We keep hearing the same thing from people who run small server rooms: eight machines in a rack, no space for a monitor, and a technician kneeling with a borrowed screen on a trolley. I want a 17-inch rack console: screen, keyboard and touchpad that pull out of one rack unit and stow away, with the switch for eight servers built in. The servers have analog 15-pole video sockets and USB, and some customers will link a second switch. Plan on 2,000 a year at a build cost under 450 euros. We're a sheet-metal shop without big presses, and final assembly is two people at a bench with hand tools.

It goes in a standard 19-inch EIA-310 rack, 1U high, 450 mm clear between the posts, hole rows 465.1 mm apart, with front and rear posts anywhere from 650 to 750 mm apart. The box has to end before the rear posts, and the rack door leaves 45 mm in front. The racks are full, so nothing may touch the units above or below, open or shut. One person has to lift it: 16 kg at most. If it fails, one technician should pull the whole thing out from the front with a screwdriver while the servers keep running.

In use, people lean on it, so allow 80 N on the front edge when it's out, and it mustn't roll back while they type. It should stay shut by itself and come free with one hand, 20 N or less. The screen should open to at least 100 degrees, stay wherever it's left from 45 degrees up, and take no more than 40 N to lift. The picture is 1280 x 1024, 337.9 x 270.3 mm, with nothing covering its edge. Mains is 120 to 240 V through a normal C14 cord, 40 W at most. Rooms run from 10 to 35 °C, and nobody will ever clean a filter.

---

**Fitting a 17-inch screen between the posts**

Two sizes rule everything: 450 mm between the posts and one rack unit of height. A 17-inch module is 358.5 mm wide and 11 mm thick, so about 46 mm is left on each side for the lid's walls, the drawer's side, a slide and the frame. In height, screen and keyboard must share 43 mm.

I could put the screen and the keyboard in two drawers, but that takes two rack units. So the screen becomes a lid over a keyboard drawer. From the bottom up: a pan 0.3 mm off the floor, a deck with its top at 17 mm, 2.2 mm of bumper, and a lid 23.8 mm thick. Behind the panel there are 10.2 mm for a flat video board. The keyboard is a bought notebook module at 19.05 mm pitch, with its key tops 0.5 mm below the deck.

From the panel's edge outward come 9 mm spacers with rubber pads, two nested lid walls of 1.2 mm, a pan side of 1.5 mm, a 12.7 mm ball slide, its bushes and a 2 mm frame. The body comes to 431.7 mm, or 437.9 mm over the heads of the rear guide screws.

The switch sits in a fixed box behind the drawer. If it travelled with the drawer, eight server cables would have to travel too.

**How far it must come out**

The lid reaches 393 mm from hinge to handle. At its 115 degree stop it leans back 393 x cos 65° = 166 mm, plus 7 mm for its thickness, and the hinge sits 355 mm behind the rack's face when stowed. The drawer therefore has to travel more than 528 mm, or the lid meets the unit above. I take 560 mm, which leaves about 32 mm. A two-member slide cannot come out by nearly its own length, so I buy three-member slides, 590 mm long, rated 32 kg a pair.

I size for 100 N on the front edge, more than the 80 N asked. That edge is then 583 mm before the posts: 58 N m. On the front ears alone, with two screws 31.75 mm apart in each, that is 58 / (2 x 0.03175) = about 920 N a screw, before the drawer's own weight. So the unit also needs support at the rear posts. Each rear bracket is a fork that slides over the bushes between slide and frame, for posts about 625 to 770 mm apart. Since the fork is only pushed on, it also helps the swap: unplug the rear cables from behind, block the release with a screw in the handle's front, undo four front screws, and draw the unit forward off its brackets.

At full stroke a sprung leaf on each side locks the drawer to the slide's middle member, and a catch holds that member out with about 20 N, so typing should not push the drawer back.

**Keeping the cables off the unit below**

Between the pan and the rear box the floor is open. A loose harness would hang through it, so the harness is tied to two folding links of 310 mm. Their end pivots are 31 mm apart when stowed and 591 mm at full stroke, inside the 620 mm that the links can span. The shoulder screws leave only 0.1 mm of end play, because the folded elbow hangs free over the gap.

**One pull for lid and drawer**

Separate catches for lid and drawer would need two releases. Instead, two 5 mm lock shafts in the lid's handle enter strikes on the fixed frames and hold both. Fingers in the handle's recess pull an acetal slider 6 mm; two L-shaped arms turn that pull sideways and draw the shafts in. Each shaft engages 4.15 mm past the strike's face and retracts 1.85 mm clear. The springs, 0.5 mm wire with 12 coils, give about 0.18 N/mm, so the pull ends at 2 x 18 mm x 0.18 = 6.5 N plus friction.

The shafts' tips taper 10 degrees so that they let go while the hand is already pulling. A taper also pushes the shaft back under load: tan 10° is 0.18, against friction of about 0.15 at the strike and again in the guide. It should hold when the whole unit is drawn out by the handle, but I want that tested.

Friction alone is too little for that job, because the technician's fingers also lie on the release. If the shafts let go, the drawer runs out and the loose unit can tip from the rack. So a 3 x 10 mm thread-forming screw with a pan head, driven from the front through a boss in the handle's cover, stops the slider after 1 mm of its 6 mm. With 0.6 mm for play in the arms, the shafts keep 4.15 - 1 - 0.6 = about 2.5 mm past the strike's face. The screw comes in the box, so a replacement unit brings its own.

**A lid that stays where it is left**

I estimate the lid's moment at 6.2 N m when level. A counterbalance spring would ease the lift, but friction would still have to hold the lid on both sides of upright, so I try friction alone. Each hinge has six greased faces between hardened washers and plates, pressed by disc springs at 1,000 N: 12 x 1,000 x 0.12 x 4.8 mm = 6.9 N m for the pair. Lifting then takes (6.2 + 6.9) / 0.385 m = 34 N. That is inside 40 N, so the spring stays out and saves its cost. The disc springs are squeezed 1.0 mm, so 0.1 mm of wear costs about a tenth of the grip.

Hinge arms and shafts are 42CrMo4 bought at 30 HRC and not hardened afterwards, so that the 0.04 mm press fit between them keeps its size. The brackets are 4 mm mild steel, tied to the pan's sides.

**Power and signals**

The panel takes 14 W, its controller 3 W and the 5 V rail at most 10 W: 27 W, or about 30 W from the mains at 90 % efficiency. That suits an enclosed 40 W supply without a fan, so there is no filter. Vents in the front and rear walls of the box let air past the supply. The switch board carries eight 15-pole sockets, each taking a server's video and USB together; a ninth on a lead links another switch.

**Making 2,000 a year**

Without big presses, and at 450 euros, drawn panels are out. Frames, pan, tray, covers and lid are galvanised steel of 1.2 to 2 mm, turret-punched, powder coated and, but for the flat rear cover, folded. This asks for one thickness per piece, bend radii of one thickness and threads in drawn collars. Cost also decides that side frame, strike and end cap each fit both sides when turned over. Strikes, links, rear brackets and the thick hinge pieces are laser-cut. Friction washers and plates run to 20,000 and 16,000 a year, enough for small blanking dies. Deck, control cover, handle and buttons are moulded in flame-retardant ABS with even walls and draft. Slides, panel, keyboard, touchpad, supply, sockets and fasteners are bought.

**Order at the bench**

Standoffs and studs are pressed in first, and the hinge arms onto their shafts, all in the sheet-metal shop. What follows is soldered, screwed, driven, pushed or snapped on, glued or tied, which hand tools can do. The slides go on the pan, then the end caps. The hinges are stacked, greased, set by torque and screwed in, and the deck follows with its boards. The lid is closed round panel and harness, gets its handle and is screwed to the hinge arms. Frames with strikes go on the slides, then the rear box, cable arm and earth leads. Covers and rear brackets are last.

**Check against the brief**

- Rack: met. 43 mm high, 437.9 mm at its widest between the posts, holes 465.1 mm apart.
- Posts 650 to 750 mm: met. The rearmost part of the box is 626 mm back.
- Door: met. The handle stands 38 mm out.
- Neighbours: missed. The lid clears the rack's face by about 32 mm at full stroke, but the door lets a neighbour's front stand out up to 45 mm. The stop must move to 110 degrees, which leaves 63 mm. Also, nothing stops a user from raising it too early, against the unit above. An interlock must hold the lid down until both slide stages are fully out, and hold them out until it is shut; its place and cost have to be worked out. The stowed elbow should droop 5 to 7 mm and stay inside the unit; to be tested. So is the drawer's sag on its way out, because the pan runs only 0.3 mm above the unit's underside.
- Mass: met at 13.8 kg.
- Load: even the whole unit plus 100 N is 24 kg against 32 kg. The rating is for a spread load, so the front-edge case is to be tested.
- No rolling back: the leaves lock the drawer to the middle members, but these rest on the catches' 20 N; to be tested with someone typing. The price is that both leaves must be pressed in to stow the drawer, which takes two hands. Fingertips are then beside slides that start to run, so safe stowing is missed: the leaves must be released from the drawer's front, and a linkage to both of them, some 330 mm further back, has to be worked out.
- Staying shut: the lock shafts engage 4.15 mm, but their taper must hold by friction; to be tested.
- Release: one hand, 6.5 N before friction; to be tested against 20 N.
- Lid: opens to 115 degrees, or 110 once the stop is moved; met either way. At 45 degrees it needs 4.4 of the 6.9 N m. Holding and the 34 N lift rest on the friction figure and are to be tested. It has about 3 degrees of backlash, so it can settle 393 x tan 3° = 21 mm at the handle when let go; I ask the buyer whether that will do.
- Picture: met. The window is 345 x 276 mm.
- Eight servers and a link: the nine sockets are there, but the switch board is drawn bare; its circuit has to be worked out, within the 5 V rail's 10 W. It also takes a combined video and USB cable for each server; these cables are not part of this design.
- Mains: the supply takes 100 to 240 V through a C14 inlet, met; 30 W by the sum above.
- 35 °C without a fan: to be tested between two warm units.
- Swap from the front: missed. Four screws and one more that first blocks the release are in front, but the rear plugs are undone behind the rack. Either connectors that part as the unit is drawn forward must be designed, or the buyer has to agree to that reach behind; the pull on the locks is to be tested with that screw in.
- Cost: not costed; parts, tools and labour have to be added up against the 450 euros before release. Punched panels, shared left and right pieces, the bought keyboard and the hinge without a counterbalance serve it.

**Still free to hit or pinch**

The model below lacks the lid's interlock, its 110 degree stop and the front release of the leaves. All three hold up its release, and so does the backlash until the buyer has accepted it.

design.py (build123d, millimetres) builds the pieces and their assembly, and ends with product, the parts list, where each made piece names the folder of its shop programs. Its other words: bodies: what moves as one, the first standing still; joins: how the copies of a body hold; joints: a tree, each at 0 in the pose drawn; after: joints that move first; holds_by: the pair that keeps a setting, or hand, or load; flexible: thin and springy; stops: copies that meet at the end of a range; loops: pins that close a linkage; couples: gears, screws, belts and cables; springs: their two ends; cables: drawn only; order: each copy with the way it comes from, and how far; show: about six seconds of the product at work; stands: false if it is held, hung or bolted down; mounted: what a wall, door or bench holds; comes_out: pulls right out; along: threaded on before the wire is fixed; flexes: a piece that bends as the hinge; bends: pressed aside as the other moves; in_place: wound, tied or threaded where it sits; limbs: a latch, tab or flap that bends as part of its piece; carries: the load of its use; yearly: how many are made in a year; spec: the ratings, loads, sizes and flows of such a product; turn: leaves its place by turning; tools: tool points with their payload. Part 1 of 3:

FILE: design.py
"""1U rack console: 17-inch LCD lid, keyboard drawer and 8-port KVM switch."""
from math import asin, atan2, degrees, radians, tan

from build123d import *

# Fixed and drawer pieces share the rack's origin (ear face, floor, centre line); lid pieces are drawn with the lid shut.

# Gauges
T_BRACKET, T_ARM, T_FRAME, T, T_LID = 4, 3, 2, 1.5, 1.2
DRAFT = 1
CLEAR_3, CLEAR_4, CLINCH_D, CLINCH_4 = 3.4, 4.5, 4.2, 7.1
SINK_3, SINK_4 = 5, 6.5  # small countersunk heads
COLLAR_H, SPACER_STUD = {T_FRAME: 1.1, T: 1.3, T_LID: 1.2}, 5

# Widths, from the LCD module outward
LCD_W, SPACER, PAD_T, WASHER_T, CHEEK_POST_L, LID_PLAY = 358.5, 9, 1.25, 0.8, 10, 0.25
SLIDE_T, BUSH_D, BUSH_L, SLIDE_GIVE = 12.7, 8, 6, 0.5  # the bushes stand on lanced tabs, which spring out to the frame
ARM_OUT = LCD_W / 2 + SPACER + PAD_T - LID_PLAY
BRACKET_X = ARM_OUT - T_ARM - 2 * WASHER_T
SLIDE_X = BRACKET_X + CHEEK_POST_L
WEB_X = SLIDE_X + SLIDE_T + BUSH_L + SLIDE_GIVE
FRAME_X = WEB_X + T_FRAME

# Rack face: EIA-310, 19 inch, 1U
PANEL_W, H, RACK_HOLES, RACK_PITCH = 482.6, 43, 465.1, 15.875
MID = H / 2

# Frame and rear box
SEAM_Y, DEPTH = 435, 621
RAIL_SCREWS_Y, GUIDE_SCREWS_Y = (75, 284, 373), (311, 454, 600)
STRIKE_X, STRIKE_POSTS_Y, RAMP_Y, RAMP = WEB_X - 8, (9.5, 17), (-3.5, 5.2), 30
EAR_X, WINDOW_Y = FRAME_X + 3.5, (231, 277)
FORK_X, FORK_Y, FORK_Z, RACK_RANGE = WEB_X - 2, (302, DEPTH + 4), (3.9, H - 3.9), 145  # rear brackets, for posts 625 to 770 apart
LEDGE_X, TRAY_Y = 206.5, 492
LEDGE_SCREWS_Y = (444, 611)
FLOOR_SCREWS = [(s * LEDGE_X, y) for s in (1, -1) for y in (505, LEDGE_SCREWS_Y[1])]
BRACE_SCREWS = [(x, 442.5) for x in (-186, 85, 186)]
REAR_SCREWS = [(x, 613) for x in (-186, 0, 186)]
COVER_SCREWS = BRACE_SCREWS + REAR_SCREWS + [(s * LEDGE_X, y) for s in (1, -1) for y in LEDGE_SCREWS_Y]
PORTS_X, PORT_Z, JACK_PITCH = [-155 + 34 * k for k in range(8)], 13.9, 25  # D-sub shell E
WALL_Y = DEPTH - T
CHAIN_AT = (-185.5, 20.75)  # x, z of the upright socket for the next station
INLET_X, ROCKER_X, MAINS_Z, INLET_PITCH = 180, 144, 20, 40  # IEC 60320 C14
VENT_X, VENT_Z, VENT_PITCH = 107, 12, 7
PSU_AT, PSU_SIZE = (136, 540), (56, 80, 30)
EARTH_AT, PAN_BOND, LID_BOND, COVER_BOND = (175, 552), (110, 390), (112, 330), (174, 508)  # earth studs
FRAME_BONDS = [(188, 512), (-188, 535)]  # studs of the tray, through a tab of each frame
PSU_SCREWS = [(PSU_AT[0], PSU_AT[1] + d) for d in (-27.5, 27.5)]

# Slides and cable arm
STROKE, SLIDE_H, SLIDE_Y, SLIDE_L, RAIL_BOSS = 560, 30, 23.5, 590, 2.5  # the open lid clears the unit above
STAGE, SLIDE_END, WALL_SCREWS_Y = STROKE / 2, SLIDE_Y + SLIDE_L, (47, 220, 423)
MEMBERS = {"moving": ((0, 7.5), SLIDE_H / 2 - 6), "middle": ((T, 10.3), SLIDE_H / 2 - 3), "fixed": ((T, SLIDE_T), SLIDE_H / 2)}  # from the drawer's wall; half height
LATCH_T, LATCH_W, LATCH_L, LATCH_RISE, LATCH_PRESS = 0.8, 12, 50, 6, 3.2
BLOCK_Y = SLIDE_Y + 2, SLIDE_Y + 4
LATCH_TIP = BLOCK_Y[0] + STAGE - 1
LATCH_ROOT = LATCH_TIP - LATCH_L
CATCH_W, RIVET_Y, NOSE_Y = 8, 241, 268
ARM_X, ARM_Y, ARM_L, ARM_W, ARM_Z = -150, (447, 478), 310, 18, 14
ARM_LIFT, PIVOT_D, TAIL_HOLE, NOTCH_W = 0.05, 5.5, 4.2, 22  # the pivots' close end play keeps the elbow up
CLAMP_REACH, CLAMP_BORE, CLAMP_T, CLAMP_POST = 12, 9, 1.2, 18
HARNESS_BOW = (21, 15)  # along and across a link: the slack that the harness takes up as the arm unfolds
TRAY_CLAMP, PAN_CLAMP = (ARM_X + CLAMP_REACH, TRAY_Y + 10), (ARM_X + CLAMP_REACH, 412)
ARM_STEP, FLANGE_Y, TIE_SLOT_Z, TIES_X = T + ARM_LIFT, ARM_W / 2 + 3.5, (5, 7), (52, ARM_L / 2, ARM_L - 52)
ELBOW = (ARM_X + (ARM_L**2 - ((ARM_Y[1] - ARM_Y[0]) / 2) ** 2) ** 0.5, sum(ARM_Y) / 2)
ARM_SLANT, ARM_OPEN = (degrees(asin((ARM_Y[1] - ARM_Y[0] + out) / 2 / ARM_L)) for out in (0, STROKE))

# Drawer
PAN_Z, PAN_END, PAN_X, WALL_END = 0.3, 433, 204, 371
FLOOR_Z, UNDER_Z = PAN_Z + T, H - T_LID
CAP_Y, BARB_Y, FINGER_T, FINGER_Z = 17.5, 34, 1.6, 7.6
DECK_Z, DECK_WALL, DECK_X, DECK_WIDE = 17, 2.5, 192.5, 201
DECK_NOSE, DECK_CORNER, DECK_END = -23, -8, 339
WELL_Z, SKIRT_Z, FILM = 9.5, FLOOR_Z + 2, 0.5
DECK_SCREWS = [(x, y) for x in (-170, 20, 170) for y in (45, 330.5)]
KEY, KEYS_X, KEYS_Y = 19.05, 171.5, (103.5, 222.5)
KEYBOARD_SCREWS = [(x, 229.5) for x in (-150, -50, 50, 150)]
WELL_SCREWS = [(x, 110) for x in (-100, 0, 100)]
PAD_AT, PAD_SIZE, PAD_ROOT, PAD_Z = (-46.5, 53.5), (81, 77), 34, DECK_Z - 1.4
PANEL_X, PANEL_Y, PANEL_Z = 185, (223, 324), 12
PANEL_SCREWS = [(x, y) for x in (-177, 177) for y in (241, 316)] + [(0, 316)]
PORT_LAMPS = [(-95 + 13.1 * k, 288.5) for k in range(8)]
LOCK_LAMPS = [(103.5 + 14.2 * k, 274.5) for k in range(3)]
DIGITS_AT, RESET_AT = [(-87, 270.5), (-24, 270.5)], (146, 274.5)
PORT_KEYS = [(x, 270.5) for x in (-67, -47, -4, 16)]
MOUSE_X, MOUSE_Y, POWER_X, POWER_Y, FRONT_Z = 125, -15.8, 160, -13.8, 10.4
BUTTON_D, BUTTON_BRIM, BUTTON_H, BUTTON_BORE, BUTTON_TRAVEL = 8.5, 10.5, 4.9, 3.1, 0.25

# Hinges and lid
HINGE_Y, HINGE_Z, OPEN, OPEN_MAX = 355, 35, 113, 115
LCD_L, LCD_T, LCD_Y, BUMPER_H = 296.5, 11, 174, 2.2
WINDOW = (345, 276)
LID_Z, LID_Y, NOTCH_Y, TONGUE_X, TONGUE_END = DECK_Z + BUMPER_H, 17, 337.5, 141.5, 372
LCD_Z = LID_Z + T_LID + 0.2
BEZEL_X = ARM_OUT + LID_PLAY + T_LID
LID_X = BEZEL_X + LID_PLAY + T_LID
LCD_SCREWS = [(39, 27), (262, 27)]  # y, z
ARM_SCREWS = [(285, HINGE_Z), (325, HINGE_Z)]
LID_SCREW, BUMPERS = (6.5, 361), [(s * 186, 32) for s in (1, -1)]
FRONT_TAB_SCREWS = [(85, 26), (181, 26)]
SHAFT_D, SHAFT_FLATS, SHAFT_L, THREAD_L, PACK_H = 6, 4.5, 32, 11, 9.2
ARM_BORE, SEAT_FIT, SEAT_L, SEAT_LEAD = SHAFT_D + 0.16, 0.04, T_ARM - 0.2, 0.4  # the arm passes over the thread, and is pressed on a seat under the head
SEAT_D, SEAT_FLATS = ARM_BORE + SEAT_FIT, SHAFT_FLATS + SEAT_FIT
WASHER_FLATS = SHAFT_FLATS + 0.02  # a close fit, against backlash
EYE_R, LUG_Z, STOP_D, STOP_R, PEG_ANGLE = 6.2, 1.5, 8.5, 13.5, -35  # stop and peg are the heads of M5 cap screws
HOOD_X, HOOD_Y, HOOD_SCREW = 144, 339.5, (153.5, 348)
FOOT_SCREWS = [(164, 348), (174, 348), (174, 403)]
CHEEK_POSTS = [(360, 14), (409, 14)]  # y, z: they tie the hinge brackets to the pan's walls
PILLAR_AT, BAY_SCREWS = (0, 381), [(-186, 424), (186, 424)]
MENU_Y = HINGE_Y + 1.5
MENU_KEYS = [(x, MENU_Y) for x in (-51, -28, -5, 18, 51)]
USB_AT, JACK_AT, MODE_AT = (80, MENU_Y), (97, HINGE_Y), (111, MENU_Y + 1.5)
GROMMET_W, CABLE_R = 9, 18  # the harness twists on the hinge's axis
VIDEO_AT, VIDEO_POST = (0, 270), 3
VIDEO_SCREWS = [(VIDEO_AT[0] + x, VIDEO_AT[1] + y) for x in (-65, 65) for y in (-25, 25)]

# Handle and stow lock
HANDLE_X, HANDLE_NOSE, HANDLE_CORNER, HANDLE_WALL, SPLIT_Z = 204.5, -38, -17, 2, 31
RECESS_X, ROOF_Z, ROOF_Y, HANDLE_BACK = 61, 38, -13, LID_Y - 0.5
SLIDER_Z = (ROOF_Z + 0.05, ROOF_Z + 2.55)
TAB_X, TAB_Z, HANDLE_SCREWS = (97, 172), 36, [(x, -1) for x in (-163, -106, 106, 163)]
# The lock shafts' tips stay out of the handle's ends when the lid is open
BOLT_D, BOLT_Y, BOLT_TIP, BOLT_L, GROOVE_AT, RELEASE = 5, 10.2, 210, 128, 13, 6
CRANK_X, CRANK_R, CRANK_Z, PIN_D, SPIGOT_D = 85, 16, 34.4, 3, 5
CRANK_Y, CRANK_LEG, CRANK_SET = BOLT_Y - CRANK_R, CRANK_R - 0.5, degrees(atan2(RELEASE / 2, CRANK_R))
SLIDER_X, SLIDER_Y, SLIDER_PIN = 48, (-27, 14.3), (CRANK_X - CRANK_R, CRANK_Y + RELEASE / 2)
STAY_Z = 36  # a pan head screw from the box, 3 x 10, blocks the slider's bar here while the unit is drawn out of the rack
LIP_Z, LIP_R, BAR_Z, RIB_W, RIB_Z = 29.5, 500, 34, 1.6, 39.4
SPRING_D, SPRING_WIRE, SPRING_L, SPRING_FREE = 6.8, 0.5, 22, 34
CLIP_X = BOLT_TIP - GROOVE_AT

# Boards: x and y limits, screws, plugs
PCB, BOARD_CORNER, BOARD_HOLE = 1.6, 2, 3.2
SWITCH_BOARD, SWITCH_Z = ((-178, 102), (510, WALL_Y - 0.3)), 6
SWITCH_SCREWS = [(x, y) for x in (-172, -36, 96) for y in (516, 567)]
DC_PLUG, LINK_PLUG, CHAIN_PLUG = (84, 530), (-140, 518), (-170, 543)
CONTROL_BOARD, CONTROL_TOP = ((-112, 162), (246, 304)), 8
CONTROL_SCREWS = [(-106, 270), (-57, 257), (6, 257), (80, 298), (156, 262)]
CONTROL_PLUGS = {"link": (40, 299), "keys": (50, 251), "pad": (70, 251), "mouse": (125, 251)}
FRONT_BOARD, FRONT_BOARD_Z = ((104, 172), (-8.5, 24)), PAN_Z + 5
FRONT_SCREWS, FRONT_PLUG = [(109, 6), (166, 12)], (143, 18)
MENU_BOARD, MENU_Z = ((-85, 130), (341, 369)), LID_Z + 14
MENU_SCREWS = [(-62, 350), (35, 349), (122, 351)]
MENU_POSTS = MENU_SCREWS + [LID_SCREW]
MENU_PLUGS = {"video": (-76, 355), "link": (64, 346)}

LID = Pos(0, HINGE_Y, HINGE_Z) * Rot(-OPEN, 0, 0) * Pos(0, -HINGE_Y, -HINGE_Z)
SIDES = [Location(), Pos(0, 0, H) * Rot(0, 180, 0)]  # right, and the same piece turned over for the left
UP, DOWN, RIGHT, LEFT, FRONT, BACK = (0, 0, 1), (0, 0, -1), (1, 0, 0), (-1, 0, 0), (0, -1, 0), (0, 1, 0)
FOOT, CUT = (Align.CENTER, Align.CENTER, Align.MIN), Mode.SUBTRACT


# ---------------------------------------------------------------- features
def block(x, y, z, mode=Mode.ADD):
    """A box between limits."""
    with Locations((sum(x) / 2, sum(y) / 2, sum(z) / 2)):
        Box(*(abs(b - a) for a, b in (x, y, z)), mode=mode)


def facing(normal, points):
    return [Plane(p, z_dir=normal).location for p in points]


def level(z, spots):
    return [(x, y, z) for x, y in spots]


def fold(axis, span, skin, t, radius=None):
    """A bent strip along an axis. skin: the corners of one face in section; the metal lies to its left."""
    radius, points = radius or t, [Vector(p) for p in skin]
    ways = [(b - a).normalized() for a, b in zip(points, points[1:])]
    left = [Vector(-w.Y, w.X) for w in ways]
    other = [p + (a + b) * t / (1 + a.dot(b)) for p, a, b in zip(points, left[:1] + left, left + left[-1:])]
    plane, way = {"x": (Plane.YZ, 1), "y": (Plane.XZ, -1), "z": (Plane.XY, 1)}[axis]
    with BuildSketch(plane.offset(way * span[0])) as section:
        with BuildLine():
            Polyline(*points, *other[::-1], close=True)
        make_face()
        for k in range(1, len(points) - 1):
            outer, inner = (points[k], other[k])[:: 1 if ways[k - 1].cross(ways[k]).Z > 0 else -1]
            fillet(section.vertices().sort_by_distance(inner)[0], radius)
            fillet(section.vertices().sort_by_distance(outer)[0], radius + t)
    extrude(section.sketch, span[1] - span[0], dir=plane.z_dir * way)


def holes(normal, points, d, depth=2.1):
    with Locations(*facing(normal, points)):
        Hole(d / 2, depth)


def sinks(normal, points, size=3):
    hole, head = {3: (CLEAR_3, SINK_3), 4: (CLEAR_4, SINK_4)}[size]
    with Locations(*facing(normal, points)):
        CounterSinkHole(hole / 2, head / 2, 2.1, 90)


def collars(normal, points, t):
    """Collars drawn out of the sheet and tapped M3."""
    with Locations(*facing(normal, points)):
        Cylinder((3 + t) / 2, COLLAR_H[t], align=FOOT)
        Hole(1.5, 2.1)


def rounded(x, y, radius):
    """A rectangle between limits, with round corners."""
    with BuildSketch() as plan, Locations((sum(x) / 2, sum(y) / 2)):
        RectangleRounded(x[1] - x[0], y[1] - y[0], radius) if radius else Rectangle(x[1] - x[0], y[1] - y[0])
    return plan.sketch


def drafted(plan, root, tip, mode=Mode.ADD, taper=DRAFT):
    """A plan drawn from the height of its root to that of its tip, narrowing by the draft."""
    face = plan.face() if plan.face().normal_at().Z > 0 else -plan.face()
    solid = Solid.extrude_taper(face, (0, 0, abs(tip - root)), taper)
    add(Pos(0, 0, root) * (solid if tip > root else solid.mirror(Plane.XY)), mode=mode)


def posts(spots, d, root, tip, mode=Mode.ADD):
    """Drafted round bosses, or cored holes."""
    with Locations(*facing(UP if tip > root else DOWN, level(root, spots))):
        Cone(d / 2, d / 2 - abs(tip - root) * 0.01, abs(tip - root), align=FOOT, mode=mode)


def both(spots):
    return [(s * x, *rest) for s in (1, -1) for x, *rest in spots]


def on_web(x, ys, z=MID):
    return [(x, y, z) for y in ys]


# ---------------------------------------------------------------- frame
def ear_plan():
    with BuildSketch() as ear:
        add(rounded((EAR_X, PANEL_W / 2), (0, H), 0))
        chamfer(ear.vertices().group_by(Axis.X)[0], 2.5)
        fillet(ear.vertices().group_by(Axis.X)[-1], 1.5)
        with Locations((RACK_HOLES / 2, MID)), GridLocations(0, RACK_PITCH, 1, 3):
            SlotOverall(10, 6.8, mode=CUT)
    return ear.sketch


def make_side_frame():
    lip_x, ledge_x = 205.5, 200
    with BuildPart() as frame:
        fold("y", (5, SEAM_Y - 1), [(lip_x, 0), (FRAME_X, 0), (FRAME_X, H), (lip_x, H)], T_FRAME)
        fold("y", (SEAM_Y + 1, WALL_Y - 2), [(ledge_x, T), (FRAME_X, T), (FRAME_X, H - T), (ledge_x, H - T)], T_FRAME)
        block((WEB_X, FRAME_X), (SEAM_Y - 1, SEAM_Y + 1), (6.5, H - 6.5))
        fold("z", (5, H - 5), [(WEB_X, 6), (WEB_X, 0), (EAR_X, 0)], T_FRAME)
        with BuildSketch(Plane.XZ):
            add(ear_plan())
            with Locations((229, MID)), GridLocations(0, RACK_PITCH, 1, 2):
                Circle(1.5, mode=CUT)
        extrude(amount=-T_FRAME)
        block((WEB_X, FRAME_X), WINDOW_Y, (8, H - 8), CUT)
        sinks(RIGHT, on_web(FRAME_X, RAIL_SCREWS_Y), 4)
        sinks(RIGHT, on_web(FRAME_X, STRIKE_POSTS_Y))
        holes(RIGHT, on_web(FRAME_X, GUIDE_SCREWS_Y), CLEAR_4)
        ledge_ys = {*LEDGE_SCREWS_Y, *(y for _, y in FLOOR_SCREWS)}
        for way, z, (x, bond_y) in zip((UP, DOWN), (T + T_FRAME, H - T - T_FRAME), FRAME_BONDS):
            collars(way, [(LEDGE_X, y, z) for y in ledge_ys], T_FRAME)
            block((abs(x) - 6, ledge_x), (bond_y - 6, bond_y + 6), (z, z - way[2] * T_FRAME))  # earth tab
            holes(way, [(abs(x), bond_y, z)], 5)
    return frame.part


def make_rear_bracket():
    """A fork between the slide and the frame: it rides on the guide screws' bushes, and between the ledges."""
    tip, post = FORK_Y
    with BuildPart() as bracket:
        fold("z", FORK_Z, [(FORK_X, tip), (FORK_X, post), (EAR_X, post)], T_FRAME)
        extrude(Plane.XZ.offset(-post) * ear_plan(), T_FRAME, dir=BACK)
        with BuildSketch(Plane.YZ.offset(FORK_X)):
            with Locations((tip, MID)):
                SlotOverall(2 * (GUIDE_SCREWS_Y[-1] + BUSH_D / 2 - tip), BUSH_D + 0.4)
                with GridLocations(0, FORK_Z[1] - FORK_Z[0], 1, 2):  # lead-ins
                    RegularPolygon(3, 4)
                RegularPolygon(BUSH_D / 2 + 3, 4)
        extrude(amount=-T_FRAME, mode=CUT)
    return bracket.part


def make_strike():
    front, knee = RAMP_Y
    with BuildPart() as strike:
        fold("z", (4.5, H - 4.5), [(STRIKE_X, SLIDE_Y - 0.5), (STRIKE_X, knee), (STRIKE_X + (knee - front) * tan(radians(RAMP)), front)], T_LID)
        holes(LEFT, [(STRIKE_X, BOLT_Y + 0.4, z) for z in (SPLIT_Z, H - SPLIT_Z)], BOLT_D + 1.8)
        holes(LEFT, on_web(STRIKE_X, STRIKE_POSTS_Y), CLINCH_D)
    return strike.part


def arm_tab(wall, way, floor, top):
    """A finger of a cross wall, folded out to carry the cable arm; the harness passes above it."""
    inner, span = wall - way * T, (ARM_X - ARM_W / 2, ARM_X + ARM_W / 2)
    pivot = min(ARM_Y, key=lambda y: abs(y - wall))
    block((ARM_X - NOTCH_W / 2, ARM_X + NOTCH_W / 2), (wall + way * 2, wall - way * 20), (floor + 4, H), CUT)
    skin = [(inner, floor + 4), (inner, top), (pivot + way * 8, top)]
    fold("x", span, skin[::-way], T)
    return ARM_X, pivot, top


def port_opening():
    """IEC 60807-3, shell E mounted from the rear: the plug's shell enters the wall."""
    with BuildSketch() as opening:
        RectangleRounded(20.5, 11.4, 2)
        SlotCenterToCenter(JACK_PITCH, 3.2)
    return opening.sketch


def vents(y, columns):
    return [(VENT_X + VENT_PITCH * i, y, VENT_Z + VENT_PITCH * j) for i in range(columns) for j in range(4)]

def make_rear_tray():
    wall_x = FORK_X - T_FRAME - 1
    with BuildPart() as tray:
        fold("x", (-192, 192), [(TRAY_Y, H - T), (TRAY_Y, 0), (TRAY_Y + 4, 0)], T)
        block((-FRAME_X, FRAME_X), (TRAY_Y + 4, DEPTH - 4), (0, T))
        fold("x", (-wall_x, wall_x), [(DEPTH - 4, 0), (DEPTH, 0), (DEPTH, H - 5.5)], T)
        fold("x", (-192, 192), [(DEPTH, H - 5.5), (DEPTH, H - T), (DEPTH - 14, H - T)], T)
        holes(UP, [arm_tab(TRAY_Y, -1, T, ARM_Z)], TAIL_HOLE)
        with BuildSketch(Plane.XZ.offset(-DEPTH)):
            with Locations(*[(x, PORT_Z) for x in PORTS_X], Pos(CHAIN_AT) * Rot(0, 0, 90)):
                add(port_opening())
            with Locations((INLET_X, MAINS_Z)):
                RectangleRounded(27.5, 20, 2)
            with Locations((ROCKER_X, MAINS_Z)):
                Rectangle(13, 19.2)
        extrude(amount=T, mode=CUT)
        collars(FRONT, [(INLET_X + s * INLET_PITCH / 2, WALL_Y, MAINS_Z) for s in (1, -1)], T)
        collars(DOWN, level(H - 2 * T, REAR_SCREWS), T)
        holes(FRONT, vents(TRAY_Y, 11) + vents(WALL_Y, 4), 4.5)
        sinks(DOWN, level(0, FLOOR_SCREWS + PSU_SCREWS))
        holes(UP, level(0, SWITCH_SCREWS + [TRAY_CLAMP]), CLINCH_D)
        holes(UP, level(0, [EARTH_AT] + FRAME_BONDS), 4)
    return tray.part


def make_rear_cover():
    with BuildPart() as cover:
        block((-FRAME_X, FRAME_X), (SEAM_Y, DEPTH), (H - T, H))
        sinks(UP, level(H, COVER_SCREWS))
        holes(UP, level(H, [COVER_BOND]), 4)
    return cover.part


def make_cover_brace():
    with BuildPart() as brace:
        fold("x", (-192, 192), [(SEAM_Y + 18, H - 9), (SEAM_Y + 18, H - T), (SEAM_Y + 0.5, H - T)], T)
        collars(DOWN, level(H - 2 * T, BRACE_SCREWS), T)
    return brace.part

def make_arm_link():
    with BuildPart() as link:
        with BuildSketch():
            with Locations((ARM_L / 2, 0)):
                SlotCenterToCenter(ARM_L, ARM_W)
            Circle(PIVOT_D / 2 + 0.15, mode=CUT)
            with Locations((ARM_L, 0)):
                Circle(TAIL_HOLE / 2, mode=CUT)
        extrude(amount=T)
        fold("x", (TIES_X[0] - 7, TIES_X[-1] + 7), [(ARM_W / 2, 0), (FLANGE_Y, 0), (FLANGE_Y, 13)], T)
        for x in TIES_X:  # slots for cable ties
            block((x - 2, x + 2), (ARM_W / 2, ARM_W), TIE_SLOT_Z, CUT)
    return link.part


# ---------------------------------------------------------------- drawer
def make_drawer_pan():
    with BuildPart() as pan:
        fold("y", (SLIDE_Y, WALL_END), [(0, PAN_Z), (SLIDE_X, PAN_Z), (SLIDE_X, H - T), (PAN_X, H - T)], T)
        fold("y", (WALL_END, PAN_END - 4), [(0, PAN_Z), (SLIDE_X, PAN_Z), (SLIDE_X, UNDER_Z)], T)
        block((190, PAN_X), (WALL_END, WALL_END + 2), (H - 4, H), CUT)
        with BuildSketch(Plane.XY.offset(PAN_Z)):
            Polygon((0, -17), (70, -17), (190, -5), (190, SLIDE_Y), (0, SLIDE_Y), align=None)
        extrude(amount=T)
        fold("x", (0, 191), [(PAN_END - 4, PAN_Z), (PAN_END, PAN_Z), (PAN_END, UNDER_Z), (PAN_END - 15, UNDER_Z)], T)
        sinks(LEFT, on_web(SLIDE_X - T, WALL_SCREWS_Y), 4)
        holes(LEFT, [(SLIDE_X, y, z) for y, z in CHEEK_POSTS], CLINCH_4)
        sinks(DOWN, level(PAN_Z, FOOT_SCREWS), 4)
        holes(UP, level(PAN_Z, [HOOD_SCREW]), CLEAR_3)  # room for the hood post's stud
        mirror(about=Plane.YZ)
        holes(UP, [arm_tab(PAN_END, 1, FLOOR_Z, ARM_Z + 3 * ARM_STEP)], PIVOT_D + 0.3)
        collars(DOWN, level(UNDER_Z - T, BAY_SCREWS), T)
        sinks(DOWN, level(PAN_Z, DECK_SCREWS + PANEL_SCREWS + [PILLAR_AT]))
        holes(UP, level(PAN_Z, FRONT_SCREWS + [PAN_CLAMP]), CLINCH_D)
        holes(UP, level(PAN_Z, [PAN_BOND]), 4)
    return pan.part


def make_hinge_cover():
    edge_y = TONGUE_END + 1.5
    with BuildPart() as cover:
        block((0, PAN_X), (edge_y, PAN_END), (UNDER_Z, H))
        fold("x", (HOOD_X, BRACKET_X - 0.2), [(edge_y, H), (HOOD_Y, H), (HOOD_Y, 6)], T_LID)
        mirror(about=Plane.YZ)
        sinks(UP, level(H, both([HOOD_SCREW]) + BAY_SCREWS + [PILLAR_AT]))
    return cover.part


def make_end_cap():
    """Closes the wall and the rail; the barb on its finger snaps into the rail's web."""
    x0, web, back = SLIDE_X - T, SLIDE_X + T, SLIDE_Y - 0.1
    with BuildPart() as cap:
        with BuildSketch(Plane.YZ.offset(PAN_X)):
            with Locations(((CAP_Y + back) / 2, MID)):
                RectangleRounded(back - CAP_Y, H - 1, 1)
        extrude(amount=x0 - PAN_X, taper=DRAFT / 2)
        fillet(cap.faces().sort_by(Axis.X)[0].edges(), 0.7)
        with BuildSketch(Plane.YZ.offset(PAN_X)):
            with Locations(((CAP_Y + back) / 2, MID)):
                Rectangle(back - CAP_Y - 3.4, H - 4.6)
        extrude(amount=x0 - PAN_X + 1.8, taper=DRAFT / 2, mode=CUT)
        for z in ((-FINGER_Z, -5), (-3.5, 3.5), (5, FINGER_Z)):
            block((web, web + FINGER_T), (back - 1, BARB_Y + 5), (MID + z[0], MID + z[1]))
        with BuildSketch(Plane.XY.offset(MID - 2.5)):
            Polygon((web, BARB_Y), (web, BARB_Y + 3.5), (web - 0.7, BARB_Y + 0.7), (web - 0.7, BARB_Y), align=None)
        extrude(amount=5)
    return cap.part


def bowed_plan(x, nose, corner, rear, radius):
    """A plan with an arc for its front edge. rear: the corners of its right half, from front to back."""
    with BuildSketch() as plan:
        with BuildLine():
            ThreePointArc((-x, corner), (0, nose), (x, corner))
            Polyline((x, corner), *rear, *[(-a, b) for a, b in rear[::-1]], (-x, corner))
        make_face()
        if radius:
            fillet(plan.vertices().group_by(Axis.Y)[0], radius)
    return plan.sketch


def deck_plan(inset):
    wide, narrow, step = DECK_WIDE - inset, DECK_X - inset, CAP_Y - 0.5 - inset
    rear = [(wide, step), (narrow, step), (narrow, DECK_END - inset)]
    return bowed_plan(wide, DECK_NOSE + inset, DECK_CORNER + inset, rear, 6 - inset)


def pad_plan(grow):
    (x, y), (w, l) = PAD_AT, PAD_SIZE
    return rounded((x - w / 2 - grow, x + w / 2 + grow), (y - l / 2 - grow, y + l / 2 + grow), 10 + grow)


def palm_plan(grow):
    with BuildSketch() as plan:
        add(bowed_plan(183 + grow, -12 - grow, 0.5 - grow, [(183 + grow, 82 + grow)], 9))
    return plan.sketch


def key_well(grow, rear, mode):
    """The keyboard's well with its bevelled rim."""
    x, y, bevel = KEYS_X + 0.8 + grow, KEYS_Y[0] - 0.8 - grow, 6
    top, foot = DECK_Z - grow, DECK_Z - 3 - grow
    rim = [Pos(0, 0, z) * rounded((-x - d, x + d), (y - d, rear + d / 20), 0) for z, d in ((foot, 0), (top, bevel))]
    loft(rim, ruled=True, mode=mode)
    drafted(rounded((-x, x), (y, rear), 0), foot, WELL_Z - grow, mode, 3)


def deck_room():
    """The hollow under the deck."""
    ceiling = DECK_Z - DECK_WALL
    with BuildPart() as room:
        drafted(deck_plan(2.2), PAN_Z, ceiling)
        key_well(DECK_WALL, KEYS_Y[1] + 13, CUT)
        drafted(pad_plan(2.2), ceiling, WELL_Z - DECK_WALL, CUT)
        with BuildSketch(Plane.YZ):  # the skirt clears the pan's bends
            Polygon((CAP_Y - 8, PAN_Z), (PAN_END, PAN_Z), (PAN_END, SKIRT_Z), (CAP_Y - 6, SKIRT_Z), align=None)
        extrude(amount=PANEL_W / 2, both=True)
        x = CONTROL_PLUGS["link"][0]
        drafted(rounded((x - 6, x + 6), (DECK_END - 5, DECK_END + 2), 0), PAN_Z, 9, taper=3)  # way for the harness
    return room.part


def deck_ports():
    with BuildPart() as ports:
        with BuildSketch(Plane.XZ.offset(-DECK_NOSE)):
            with Locations((MOUSE_X, FRONT_Z)):
                RectangleRounded(15, 7, 0.8)
            with Locations((POWER_X, FRONT_Z)):
                Circle(1.8)
        extrude(amount=-14, taper=DRAFT / 2)
    return ports.part


def make_deck():
    ceiling, under = DECK_Z - DECK_WALL, WELL_Z - DECK_WALL
    with BuildPart() as deck:
        drafted(deck_plan(0), PAN_Z, DECK_Z)
        fillet(deck.edges().group_by(Axis.Z)[-1].filter_by(lambda e: e.center().Y < CAP_Y - 2), 1.8)
        for x in ((DECK_WIDE - 6, 213.5), (-213.5, 6 - DECK_WIDE)):  # wings over the rails' mouths
            drafted(rounded(x, (RAMP_Y[0] - 3, RAMP_Y[0] - 0.5), 0), PAN_Z, DECK_Z - 2)
        add(deck_room(), mode=CUT)
        key_well(0, PANEL_Y[0] + 5, CUT)
        drafted(rounded((-PANEL_X - 0.4, PANEL_X + 0.4), (PANEL_Y[0] - 0.4, PANEL_Y[1] + 0.4), 2), DECK_Z, WELL_Z, CUT)
        drafted(pad_plan(0.3), DECK_Z, WELL_Z, CUT)
        extrude(Pos(0, 0, DECK_Z) * palm_plan(0.3), FILM, dir=DOWN, mode=CUT)
        posts(DECK_SCREWS, 6, ceiling, FLOOR_Z)
        posts(DECK_SCREWS, 2.4, FLOOR_Z, ceiling, CUT)
        posts(KEYBOARD_SCREWS, 6, under, FLOOR_Z)
        posts(KEYBOARD_SCREWS, 2.4, WELL_Z, FLOOR_Z, CUT)
        posts(WELL_SCREWS, 3.6, WELL_Z, under, CUT)
        for x in (-125, -75, -25, 25, 75, 125):  # ribs that stand on the pan
            drafted(rounded((x - 0.7, x + 0.7), (KEYS_Y[0] + 3, KEYS_Y[1]), 0), under, FLOOR_Z, taper=DRAFT / 2)
        for x in (-130, 55, 95):
            drafted(rounded((x - 0.7, x + 0.7), (0, 88), 0), ceiling, FLOOR_Z, taper=DRAFT / 2)
        block((PAD_AT[0] - 8, PAD_AT[0] + 8), (80, 86), (under, WELL_Z), CUT)  # touchpad lead
        add(deck_ports(), mode=CUT)
    return deck.part


def panel_film_plan(grow):
    return rounded((-170.5 - grow, 170.5 + grow), (249.5 - grow, 309.5 + grow), 1.5)


def panel_openings(z, depth):
    holes(UP, level(z, PORT_KEYS), BUTTON_D + 0.8, depth)
    holes(UP, level(z, PORT_LAMPS + LOCK_LAMPS + [RESET_AT]), 3.4, depth)
    with Locations(*level(z, DIGITS_AT)):
        Box(15.6, 10.6, 2 * depth, mode=CUT)


def panel_room():
    with BuildPart() as room:
        drafted(rounded((2 - PANEL_X, PANEL_X - 2), (PANEL_Y[0] + 2.5, PANEL_Y[1] - 2), 0.8), PANEL_Z, DECK_Z - DECK_WALL)
    return room.part


def make_control_cover():
    ceiling = DECK_Z - DECK_WALL
    with BuildPart() as cover:
        drafted(rounded((-PANEL_X, PANEL_X), PANEL_Y, 2), PANEL_Z, DECK_Z)
        with BuildSketch(Plane.YZ):  # the rim of the keyboard's well runs on along its front
            Polygon((PANEL_Y[0] - 1, DECK_Z - 2.2), (PANEL_Y[0] + 8, DECK_Z), (PANEL_Y[0] - 1, DECK_Z), align=None)
        extrude(amount=KEYS_X + 4, both=True, mode=CUT)
        add(panel_room(), mode=CUT)
        extrude(Pos(0, 0, DECK_Z) * panel_film_plan(0.3), FILM, dir=DOWN, mode=CUT)
        panel_openings(DECK_Z, DECK_WALL)
        posts(PANEL_SCREWS, 6, ceiling, FLOOR_Z)
        posts(PANEL_SCREWS, 2.4, FLOOR_Z, ceiling + 0.5, CUT)
        posts(CONTROL_SCREWS, 6, ceiling, CONTROL_TOP)
        posts(CONTROL_SCREWS, 2.4, CONTROL_TOP, ceiling + 0.5, CUT)
    return cover.part


def make_control_film():
    with BuildPart() as film:
        extrude(panel_film_plan(0), FILM, dir=UP)
        panel_openings(0, FILM)
    return film.part


def make_palm_film():
    with BuildPart() as film:
        extrude(palm_plan(0), FILM, dir=UP)
        extrude(pad_plan(0.6), FILM, dir=UP, mode=CUT)
    return film.part


def pad_window(grow):
    x, y = PAD_AT
    return rounded((x - 31 - grow, x + 31 + grow), (PAD_ROOT + 2 - grow, 83.5 + grow), 3 + grow)


def make_pad_surround():
    """Its front band is split into two buttons, which flex at the side bands."""
    (x, y), top, under = PAD_AT, DECK_Z + 0.2, PAD_Z
    with BuildPart() as surround:
        drafted(pad_plan(-0.3), under, top)
        drafted(pad_plan(-0.3), under, WELL_Z)
        drafted(pad_plan(-2.1), WELL_Z, under, CUT)
        block((x - 50, x + 50), (0, PAD_ROOT + 10), (WELL_Z, under), CUT)
        drafted(pad_window(2.2), top, under, CUT, 40)
        block((x - 0.5, x + 0.5), (0, PAD_ROOT - 4), (under, top), CUT)
    return surround.part


def make_button():
    with BuildPart() as button:
        Cone(BUTTON_D / 2, BUTTON_D / 2 - 0.08, BUTTON_H, align=FOOT)
        fillet(button.edges().sort_by(Axis.Z)[-1], 1)
        Cylinder(BUTTON_BRIM / 2, 1, align=FOOT)  # keeps it behind its panel
        Cylinder(1.71, BUTTON_BORE, align=FOOT, mode=CUT)  # grips the switch's 3.5 stem
    return button.part


# ---------------------------------------------------------------- hinges
def keyed_hole(d, flats):
    with BuildSketch() as hole:
        Circle(d / 2)
        Rectangle(2 * SHAFT_D, flats, mode=Mode.INTERSECT)
    return hole.sketch


AXIS_AT, TO_STOP = Vector(0, HINGE_Y, HINGE_Z), Vector(0, STOP_R, LUG_Z - STOP_D / 2).rotate(Axis.X, -OPEN_MAX)
STOP_AT, PEG_AT = AXIS_AT + TO_STOP, AXIS_AT + Vector(0, TO_STOP.length, 0).rotate(Axis.X, PEG_ANGLE)


def make_hinge_bracket(side=1):
    y0, y1, foot, knee = HOOD_Y + 2 * T_LID, 416, HOOD_SCREW[0] - 6, FLOOR_Z + 2 * T_BRACKET + 1
    with BuildPart() as bracket:
        fold("y", (y0, y1), [(foot, FLOOR_Z), (BRACKET_X, FLOOR_Z), (BRACKET_X, knee)], T_BRACKET)
        with BuildSketch(Plane.YZ.offset(BRACKET_X)) as cheek:
            top = HINGE_Z + EYE_R
            Polygon((y0, knee), (y1, knee), (y1, knee + 12), (HINGE_Y + 8, top), (HINGE_Y - 7, top), (y0, HINGE_Z - 2), align=None)
            fillet(cheek.vertices().filter_by(lambda v: v.Y > knee + 1), 4)
        extrude(amount=-T_BRACKET)
        holes(RIGHT, [(BRACKET_X, HINGE_Y, HINGE_Z)], SHAFT_D + 0.1, T_BRACKET)
        holes(RIGHT, [(BRACKET_X, at.Y, at.Z) for at in (STOP_AT, PEG_AT)], 5, T_BRACKET)
        holes(RIGHT, [(BRACKET_X, y, z) for y, z in CHEEK_POSTS], 5, T_BRACKET)
        holes(UP, level(FLOOR_Z, FOOT_SCREWS), 4, T_BRACKET)
        holes(UP, level(FLOOR_Z, [HOOD_SCREW]), 3, T_BRACKET)
    return bracket.part if side > 0 else bracket.part.mirror(Plane.YZ)


def make_hinge_arm(stock=0):
    """About the hinge's axis; the lug behind the eye meets the stop screw."""
    length = HINGE_Y - ARM_SCREWS[0][0] + 6
    with BuildPart() as arm:
        with BuildSketch(Plane.YZ) as outline:
            Polygon((-length, -EYE_R), (3, -EYE_R), (11, LUG_Z), (STOP_R + 2, LUG_Z), (STOP_R + 2, EYE_R), (-length, EYE_R), align=None)
            fillet(outline.vertices(), 1.5)
            add(keyed_hole(ARM_BORE - 2 * stock, SHAFT_FLATS - 2 * stock), mode=CUT)
            with Locations(*[(y - HINGE_Y, 0) for y, _ in ARM_SCREWS]):
                Circle(1.5, mode=CUT)
        extrude(amount=T_ARM)
    return arm.part


SHAFT_HEAD, SHAFT_PLAY, SHAFT_CHAMFER = (11, 1.5), 0.04, 0.6


def make_hinge_shaft():
    with BuildPart() as shaft:
        Cylinder((SHAFT_D - SHAFT_PLAY) / 2, SHAFT_L - THREAD_L, align=FOOT)
        with Locations((0, 0, SHAFT_L - THREAD_L)):
            Cylinder(SHAFT_D / 2, THREAD_L, align=FOOT)
        chamfer(shaft.edges().sort_by(Axis.Z)[-1], SHAFT_CHAMFER)
        Cylinder(SEAT_D / 2, SEAT_L - SEAT_LEAD, align=FOOT)
        with Locations((0, 0, SEAT_L - SEAT_LEAD)):
            Cone(SEAT_D / 2, (SHAFT_D - SHAFT_PLAY) / 2, SEAT_LEAD, align=FOOT)
        for s in (1, -1):
            for flats, start in ((SEAT_FLATS, 0), (SHAFT_FLATS - SHAFT_PLAY, SEAT_L)):
                block((-SHAFT_D, SHAFT_D), (s * flats / 2, s * SHAFT_D), (start, SHAFT_L), CUT)
        with Locations((0, 0, -SHAFT_HEAD[1])):
            Cylinder(SHAFT_HEAD[0] / 2, SHAFT_HEAD[1], align=FOOT)
    return shaft.part


def make_friction_washer():
    with BuildPart() as washer:
        with BuildSketch():
            Circle(EYE_R)
            add(keyed_hole(SHAFT_D + 0.1, WASHER_FLATS), mode=CUT)
        extrude(amount=WASHER_T)
    return washer.part


def make_friction_plate():
    """Stands still between two keyed washers; its tail lies over a screw's head."""
    with BuildPart() as plate:
        with BuildSketch():
            Circle(EYE_R)
            with Locations((TO_STOP.length / 2, 0)):
                SlotCenterToCenter(TO_STOP.length, STOP_D + 2.8)
            Circle(SHAFT_D / 2 + 0.05, mode=CUT)
            with Locations((TO_STOP.length, 0)):
                Circle(STOP_D / 2 + 0.05, mode=CUT)
        extrude(amount=WASHER_T)
    return plate.part


# ---------------------------------------------------------------- lid
def menu_openings(z, depth):
    holes(UP, level(z, MENU_KEYS), BUTTON_D + 0.8, depth)
    for at, size in ((USB_AT, (14.5, 7)), (JACK_AT, (12, 12.5)), (MODE_AT, (7, 4))):
        with Locations((*at, z)):
            Box(*size, 2 * depth, mode=CUT)


def notch_plan(wide):
    """About the hinge's axis, open toward the lid's back."""
    return rounded((-wide / 2, wide / 2), (-wide / 2, UNDER_Z - HINGE_Z), 0)

def make_bezel():
    inside, rim, edge = LID_Z + T_LID, UNDER_Z - 1.5, 3
    with BuildPart() as bezel:
        block((0, BEZEL_X - edge), (LID_Y + edge, NOTCH_Y), (LID_Z, inside))
        block((0, TONGUE_X - edge), (NOTCH_Y, TONGUE_END - edge), (LID_Z, inside))
        fold("y", (LID_Y + edge, NOTCH_Y), [(BEZEL_X - edge, LID_Z), (BEZEL_X, LID_Z), (BEZEL_X, rim)], T_LID)
        fold("y", (NOTCH_Y + 2, TONGUE_END - edge), [(TONGUE_X - edge, LID_Z), (TONGUE_X, LID_Z), (TONGUE_X, UNDER_Z)], T_LID)
        fold("x", (0, BEZEL_X - edge), [(LID_Y, UNDER_Z), (LID_Y, LID_Z), (LID_Y + edge, LID_Z)], T_LID)
        fold("x", (0, TONGUE_X - edge), [(TONGUE_END - edge, LID_Z), (TONGUE_END, LID_Z), (TONGUE_END, UNDER_Z)], T_LID)
        wall, inner, corner = (LID_Y, LID_Y + 2), (TAB_X[0] - 24, TAB_X[0] - 2), (TAB_X[1] + 2, BEZEL_X - edge)
        block((inner[0] - 2, corner[1]), wall, (UNDER_Z - 3.5, H), CUT)
        block((inner[1], corner[0]), wall, (TAB_Z - 2.5, H), CUT)  # the tab that carries the handle
        fold("x", TAB_X, [(LID_Y + T_LID, TAB_Z - 2.5), (LID_Y + T_LID, TAB_Z + T_LID), (HANDLE_SCREWS[0][1] - 6, TAB_Z + T_LID)], T_LID)
        with BuildSketch(Plane.XY.offset(TAB_Z)), Locations(*HANDLE_SCREWS[2:]):
            SlotOverall(4.4, CLEAR_3, rotation=90)  # the handle is set against the lid's edge before it is screwed tight
        extrude(amount=T_LID, mode=CUT)
        for x in (inner, corner):  # tabs that tie the wall to the lid's back on both sides of it
            fold("x", x, [(FRONT_TAB_SCREWS[0][1] + 5, UNDER_Z), (LID_Y, UNDER_Z), (LID_Y, UNDER_Z - 3.5)], T_LID)
        collars(DOWN, level(UNDER_Z - T_LID, FRONT_TAB_SCREWS), T_LID)
        holes(RIGHT, [(BEZEL_X, y, z) for y, z in LCD_SCREWS + ARM_SCREWS], CLEAR_3)
        extrude(Plane.YZ.offset(TONGUE_X) * Pos(HINGE_Y, HINGE_Z) * notch_plan(GROMMET_W), T_LID, dir=LEFT, mode=CUT)  # the harness is laid in with its plugs on
        mirror(about=Plane.YZ)
        with Locations((0, LCD_Y, LID_Z)):
            Box(*WINDOW, 2 * T_LID, mode=CUT)
        menu_openings(LID_Z, T_LID)
        holes(UP, level(LID_Z, MENU_POSTS), CLINCH_D)  # under the film
    return bezel.part


def make_lid_back():
    edge, front = 3, HANDLE_BACK - 0.15  # the handle's drafted wall bears on the front edge
    with BuildPart() as back:
        block((0, LID_X - edge), (front, NOTCH_Y - edge), (UNDER_Z, H))
        block((0, TONGUE_X), (NOTCH_Y - edge, TONGUE_END), (UNDER_Z, H))
        fold("y", (LID_Y, NOTCH_Y - edge), [(LID_X, LID_Z + 2.5), (LID_X, H), (LID_X - edge, H)], T_LID)
        fold("x", (TONGUE_X + 2, BRACKET_X), [(NOTCH_Y, LID_Z + 1.5), (NOTCH_Y, H), (NOTCH_Y - edge, H)], T_LID)
        sinks(RIGHT, [(LID_X, y, z) for y, z in LCD_SCREWS + ARM_SCREWS])
        mirror(about=Plane.YZ)
        sinks(UP, level(H, [LID_SCREW] + both(FRONT_TAB_SCREWS)))
        holes(UP, level(H, VIDEO_SCREWS), CLINCH_D)
        holes(UP, level(H, [LID_BOND]), 4)
    return back.part


def make_menu_film():
    with BuildPart() as film:
        with BuildSketch(), Locations((0, HINGE_Y)):
            SlotOverall(259, 20)
        extrude(amount=FILM)
        menu_openings(0, FILM)
    return film.part

def handle_plan(inset):
    x = HANDLE_X - inset
    return bowed_plan(x, HANDLE_NOSE + inset, HANDLE_CORNER + inset, [(x, HANDLE_BACK - inset)], 0)


def front_edges(part):
    """The bowed edges, but for that of the handle's joint."""
    bowed = part.edges().filter_by(lambda e: e.geom_type != GeomType.LINE and e.length > 100)
    return bowed.filter_by(lambda e: abs(e.center().Z - SPLIT_Z) > 1)


def handle_upper(inset):
    with BuildPart() as body:
        drafted(handle_plan(inset), SPLIT_Z, H - inset)
        fillet(front_edges(body), 5 - inset)
    return body.part


def handle_lower(inset):
    """Behind the crease the underside is flat; before it, it rises to give the fingers room."""
    crease, lip = [Vector(RECESS_X, -1, LID_Z), Vector(HANDLE_X, -7, LID_Z)], Vector(RECESS_X, -36, LID_Z + 8)
    slope = Plane(crease[0], z_dir=(lip - crease[0]).cross(crease[1] - crease[0])).offset(inset)
    with BuildPart() as body:
        drafted(handle_plan(inset), SPLIT_Z, LID_Z + inset)
        split(bisect_by=slope)
        split(bisect_by=Plane.YZ)
        fillet(front_edges(body), 2.6 - inset)
        mirror(about=Plane.YZ)
    return body.part


def recess_housing():
    x = RECESS_X + HANDLE_WALL
    with BuildPart() as housing:
        drafted(rounded((-x - 0.3, x + 0.3), (HANDLE_NOSE - 5, LID_Y + 5), 0), LID_Z, SPLIT_Z)
        add(handle_lower(0), mode=Mode.INTERSECT)
        drafted(rounded((-x, x), (ROOF_Y, HANDLE_BACK), 0), SPLIT_Z, ROOF_Z)
    return housing.part


def bolt_guides(root):
    """Ribs with half bores for both lock shafts; the second seats the spring, and the third stops the clip."""
    for x in (TAB_X[0] - 2.5, CLIP_X - 0.6 - SPRING_L - 0.7, CLIP_X + 0.7):
        for s in (1, -1):
            drafted(rounded((s * x - 0.75, s * x + 0.75), (BOLT_Y - 6, LID_Y - 1), 0), root, SPLIT_Z, taper=DRAFT / 2)
    bolt_bores(CUT)


def bolt_bores(mode):
    with Locations(*facing(RIGHT, both([(150, BOLT_Y, SPLIT_Z)]))):
        Cylinder(BOLT_D / 2 + 0.15, 120, mode=mode)


def make_handle_base():
    floor, pivots = LID_Z + HANDLE_WALL, both([(CRANK_X, CRANK_Y)])
    with BuildSketch() as mouth:
        add(bowed_plan(RECESS_X, HANDLE_NOSE + 2.5, HANDLE_NOSE + 4.4, [(RECESS_X, LID_Y + 3)], 6))
    with BuildPart() as base:
        add(handle_lower(0))
        add(handle_lower(HANDLE_WALL), mode=CUT)
        add(recess_housing())
        drafted(mouth.sketch, LID_Z, ROOF_Z - HANDLE_WALL, CUT)
        with Locations(*facing(BACK, [(0, HANDLE_NOSE, LIP_Z - LIP_R)])):  # the lip is hollowed for the fingers, which come in over the deck's nose
            Cylinder(LIP_R, 12, mode=CUT)
        bolt_guides(floor)
        for x in (TAB_X, (-TAB_X[1], -TAB_X[0])):  # these bear on the roots of the bezel's tabs
            drafted(rounded(x, (LID_Y - 2.6, LID_Y - 1.1), 0), floor, TAB_Z, taper=DRAFT / 2)
        posts(HANDLE_SCREWS, 6.2, floor, TAB_Z)
        posts(HANDLE_SCREWS, 2.3, TAB_Z, floor + 1, CUT)
        posts(pivots, 7, floor, CRANK_Z - 0.1)
        posts(pivots, SPIGOT_D, CRANK_Z - 0.1, CRANK_Z + T + 0.2)
        posts(pivots, 2.6, CRANK_Z + T + 0.2, floor + 2, CUT)
    return base.part


def handle_cover_room():
    with BuildPart() as room:
        add(handle_upper(HANDLE_WALL))
        tabs = both([(sum(TAB_X) / 2, (TAB_X[1] - TAB_X[0]) / 2 + 0.7, TAB_Z + T_LID + 0.05)])
        for x, half, top in [(0, RECESS_X + HANDLE_WALL + 0.6, ROOF_Z + 0.3)] + tabs:
            drafted(rounded((x - half, x + half), (LID_Y - 5, LID_Y + 2), 0), SPLIT_Z, top, taper=3)
    return room.part


def make_handle_cover():
    ceiling, seat = H - HANDLE_WALL, TAB_Z + T_LID
    with BuildPart() as cover:
        add(handle_upper(0))
        add(handle_cover_room(), mode=CUT)
        bolt_guides(ceiling)
        for end, tip in ((HANDLE_BACK - 1, RIB_Z), (SLIDER_Y[0] - RELEASE, SLIDER_Z[0])):  # the slider's guide, and the stop at its front end
            drafted(rounded((-RIB_W / 2, RIB_W / 2), (HANDLE_NOSE + HANDLE_WALL, end), 0), ceiling, tip)
        drafted(rounded((-3, 3), (HANDLE_NOSE + 1.5, SLIDER_Y[0] - RELEASE - 0.4), 0), ceiling, STAY_Z - 3)  # boss for the screw that blocks the slider
        holes(FRONT, [(0, HANDLE_NOSE + HANDLE_WALL, STAY_Z)], 2.4, 4)
        posts(HANDLE_SCREWS, 9.4, ceiling, seat)
        posts(HANDLE_SCREWS, 6.2, H, seat + 2, CUT)
        holes(UP, level(seat, HANDLE_SCREWS), 3.2)
        posts(both([(CRANK_X, CRANK_Y)]), 7, ceiling, CRANK_Z + T + 0.2)  # these keep the arms on their spigots
        posts(both([(CRANK_X, CRANK_Y)]), 4, CRANK_Z + T + 0.2, ceiling, CUT)
    return cover.part


def make_release_slider():
    """It runs on one narrow rib, so that it cannot cock; the fingertips pass its windows and hook behind its bar."""
    (pin_x, pin_y), (under, top), (front, back) = SLIDER_PIN, SLIDER_Z, SLIDER_Y
    with BuildPart() as slider:
        with BuildSketch() as plan:
            add(rounded((-SLIDER_X, SLIDER_X), SLIDER_Y, 1))
            add(rounded((-pin_x - 4, pin_x + 4), (pin_y - 4, pin_y + 4), 1))
        drafted(plan.sketch, top, under)
        for x in ((4, SLIDER_X - 4), (4 - SLIDER_X, -4)):
            drafted(rounded(x, (front + 2.6, ROOF_Y), 2), under, top, CUT)
        drafted(rounded((0.1 - SLIDER_X, SLIDER_X - 0.1), (front + 0.1, front + 2.5), 1), under, BAR_Z)
        drafted(rounded((-RIB_W / 2 - 0.1, RIB_W / 2 + 0.1), (front - 1, back + 1), 0), top, RIB_Z - 0.2, CUT)
        posts(both([SLIDER_PIN]), PIN_D, under, CRANK_Z - 0.5)
    return slider.part


def make_lock_arm():
    with BuildPart() as arm:
        with BuildSketch():
            for angle in (90, 180):
                with PolarLocations(CRANK_LEG / 2, 1, angle):
                    SlotCenterToCenter(CRANK_LEG, 8.6)
                with PolarLocations(CRANK_R, 1, angle):
                    SlotCenterToCenter(1.4, PIN_D + 0.3, mode=CUT)
            Circle(SPIGOT_D / 2 + 0.15, mode=CUT)
        extrude(amount=T)
    return arm.part


BOLT_PIN = BOLT_TIP - CRANK_X - RELEASE / 2  # from the tip
BOLT_NOSE, BOLT_CHAMFER, TAPER_L, TAPER = 1.5, 0.3, 5, 10  # the taper lets it go while the drawer is pulled
TIP_R = BOLT_D / 2 - TAPER_L * tan(radians(TAPER))
GROOVE = (3.2, 0.65)  # DIN 6799


def make_lock_shaft():
    """The tip is at the origin."""
    with BuildPart() as shaft:
        with Locations((0, 0, -BOLT_L)):
            Cylinder(BOLT_D / 2, BOLT_L - TAPER_L, align=FOOT)
        with Locations((0, 0, -TAPER_L)):
            Cone(BOLT_D / 2, TIP_R, TAPER_L, align=FOOT)
        fillet(shaft.edges().sort_by(Axis.Z)[-1], BOLT_NOSE)
        chamfer(shaft.edges().sort_by(Axis.Z)[0], BOLT_CHAMFER)
        with BuildSketch(Plane.XY.offset(-GROOVE_AT)):
            Circle(BOLT_D / 2)
            Circle(GROOVE[0] / 2, mode=CUT)
        extrude(amount=-GROOVE[1], mode=CUT)
        holes(RIGHT, [(0, 0, -BOLT_PIN)], PIN_D, BOLT_D)
    return shaft.part


def make_lock_spring():
    with BuildPart() as spring:
        Cylinder(SPRING_D / 2, SPRING_L, align=FOOT)
        Cylinder(SPRING_D / 2 - SPRING_WIRE, SPRING_L, align=FOOT, mode=CUT)
    return spring.part


# ---------------------------------------------------------------- boards, bare
USB_LEGS, LEG_D, MOUSE_LEGS_Y, PORT_LEGS_Y = (-6.57, 6.57), 2.3, MOUSE_Y + 10.3, WALL_Y - 4.94  # the sockets' shell legs


def bare_board(limits, screws, legs=()):
    with BuildPart() as board:
        extrude(rounded(*limits, BOARD_CORNER), PCB, dir=UP)
        holes(UP, level(0, screws), BOARD_HOLE)
        for x, y, d in legs:
            holes(UP, [(x, y, 0)], d)
    return board.part


def turned(spots):
    """The menu board lies face down, turned about the hinge's line."""
    return [(x, 2 * HINGE_Y - y) for x, y in spots]


def make_switch_board():
    return bare_board(SWITCH_BOARD, SWITCH_SCREWS, [(x + s * JACK_PITCH / 2, PORT_LEGS_Y, BOARD_HOLE) for x in PORTS_X for s in (1, -1)])


def make_control_board():
    return bare_board(CONTROL_BOARD, CONTROL_SCREWS)


def make_front_board():
    return bare_board(FRONT_BOARD, FRONT_SCREWS, [(MOUSE_X + x, MOUSE_LEGS_Y, LEG_D) for x in USB_LEGS])
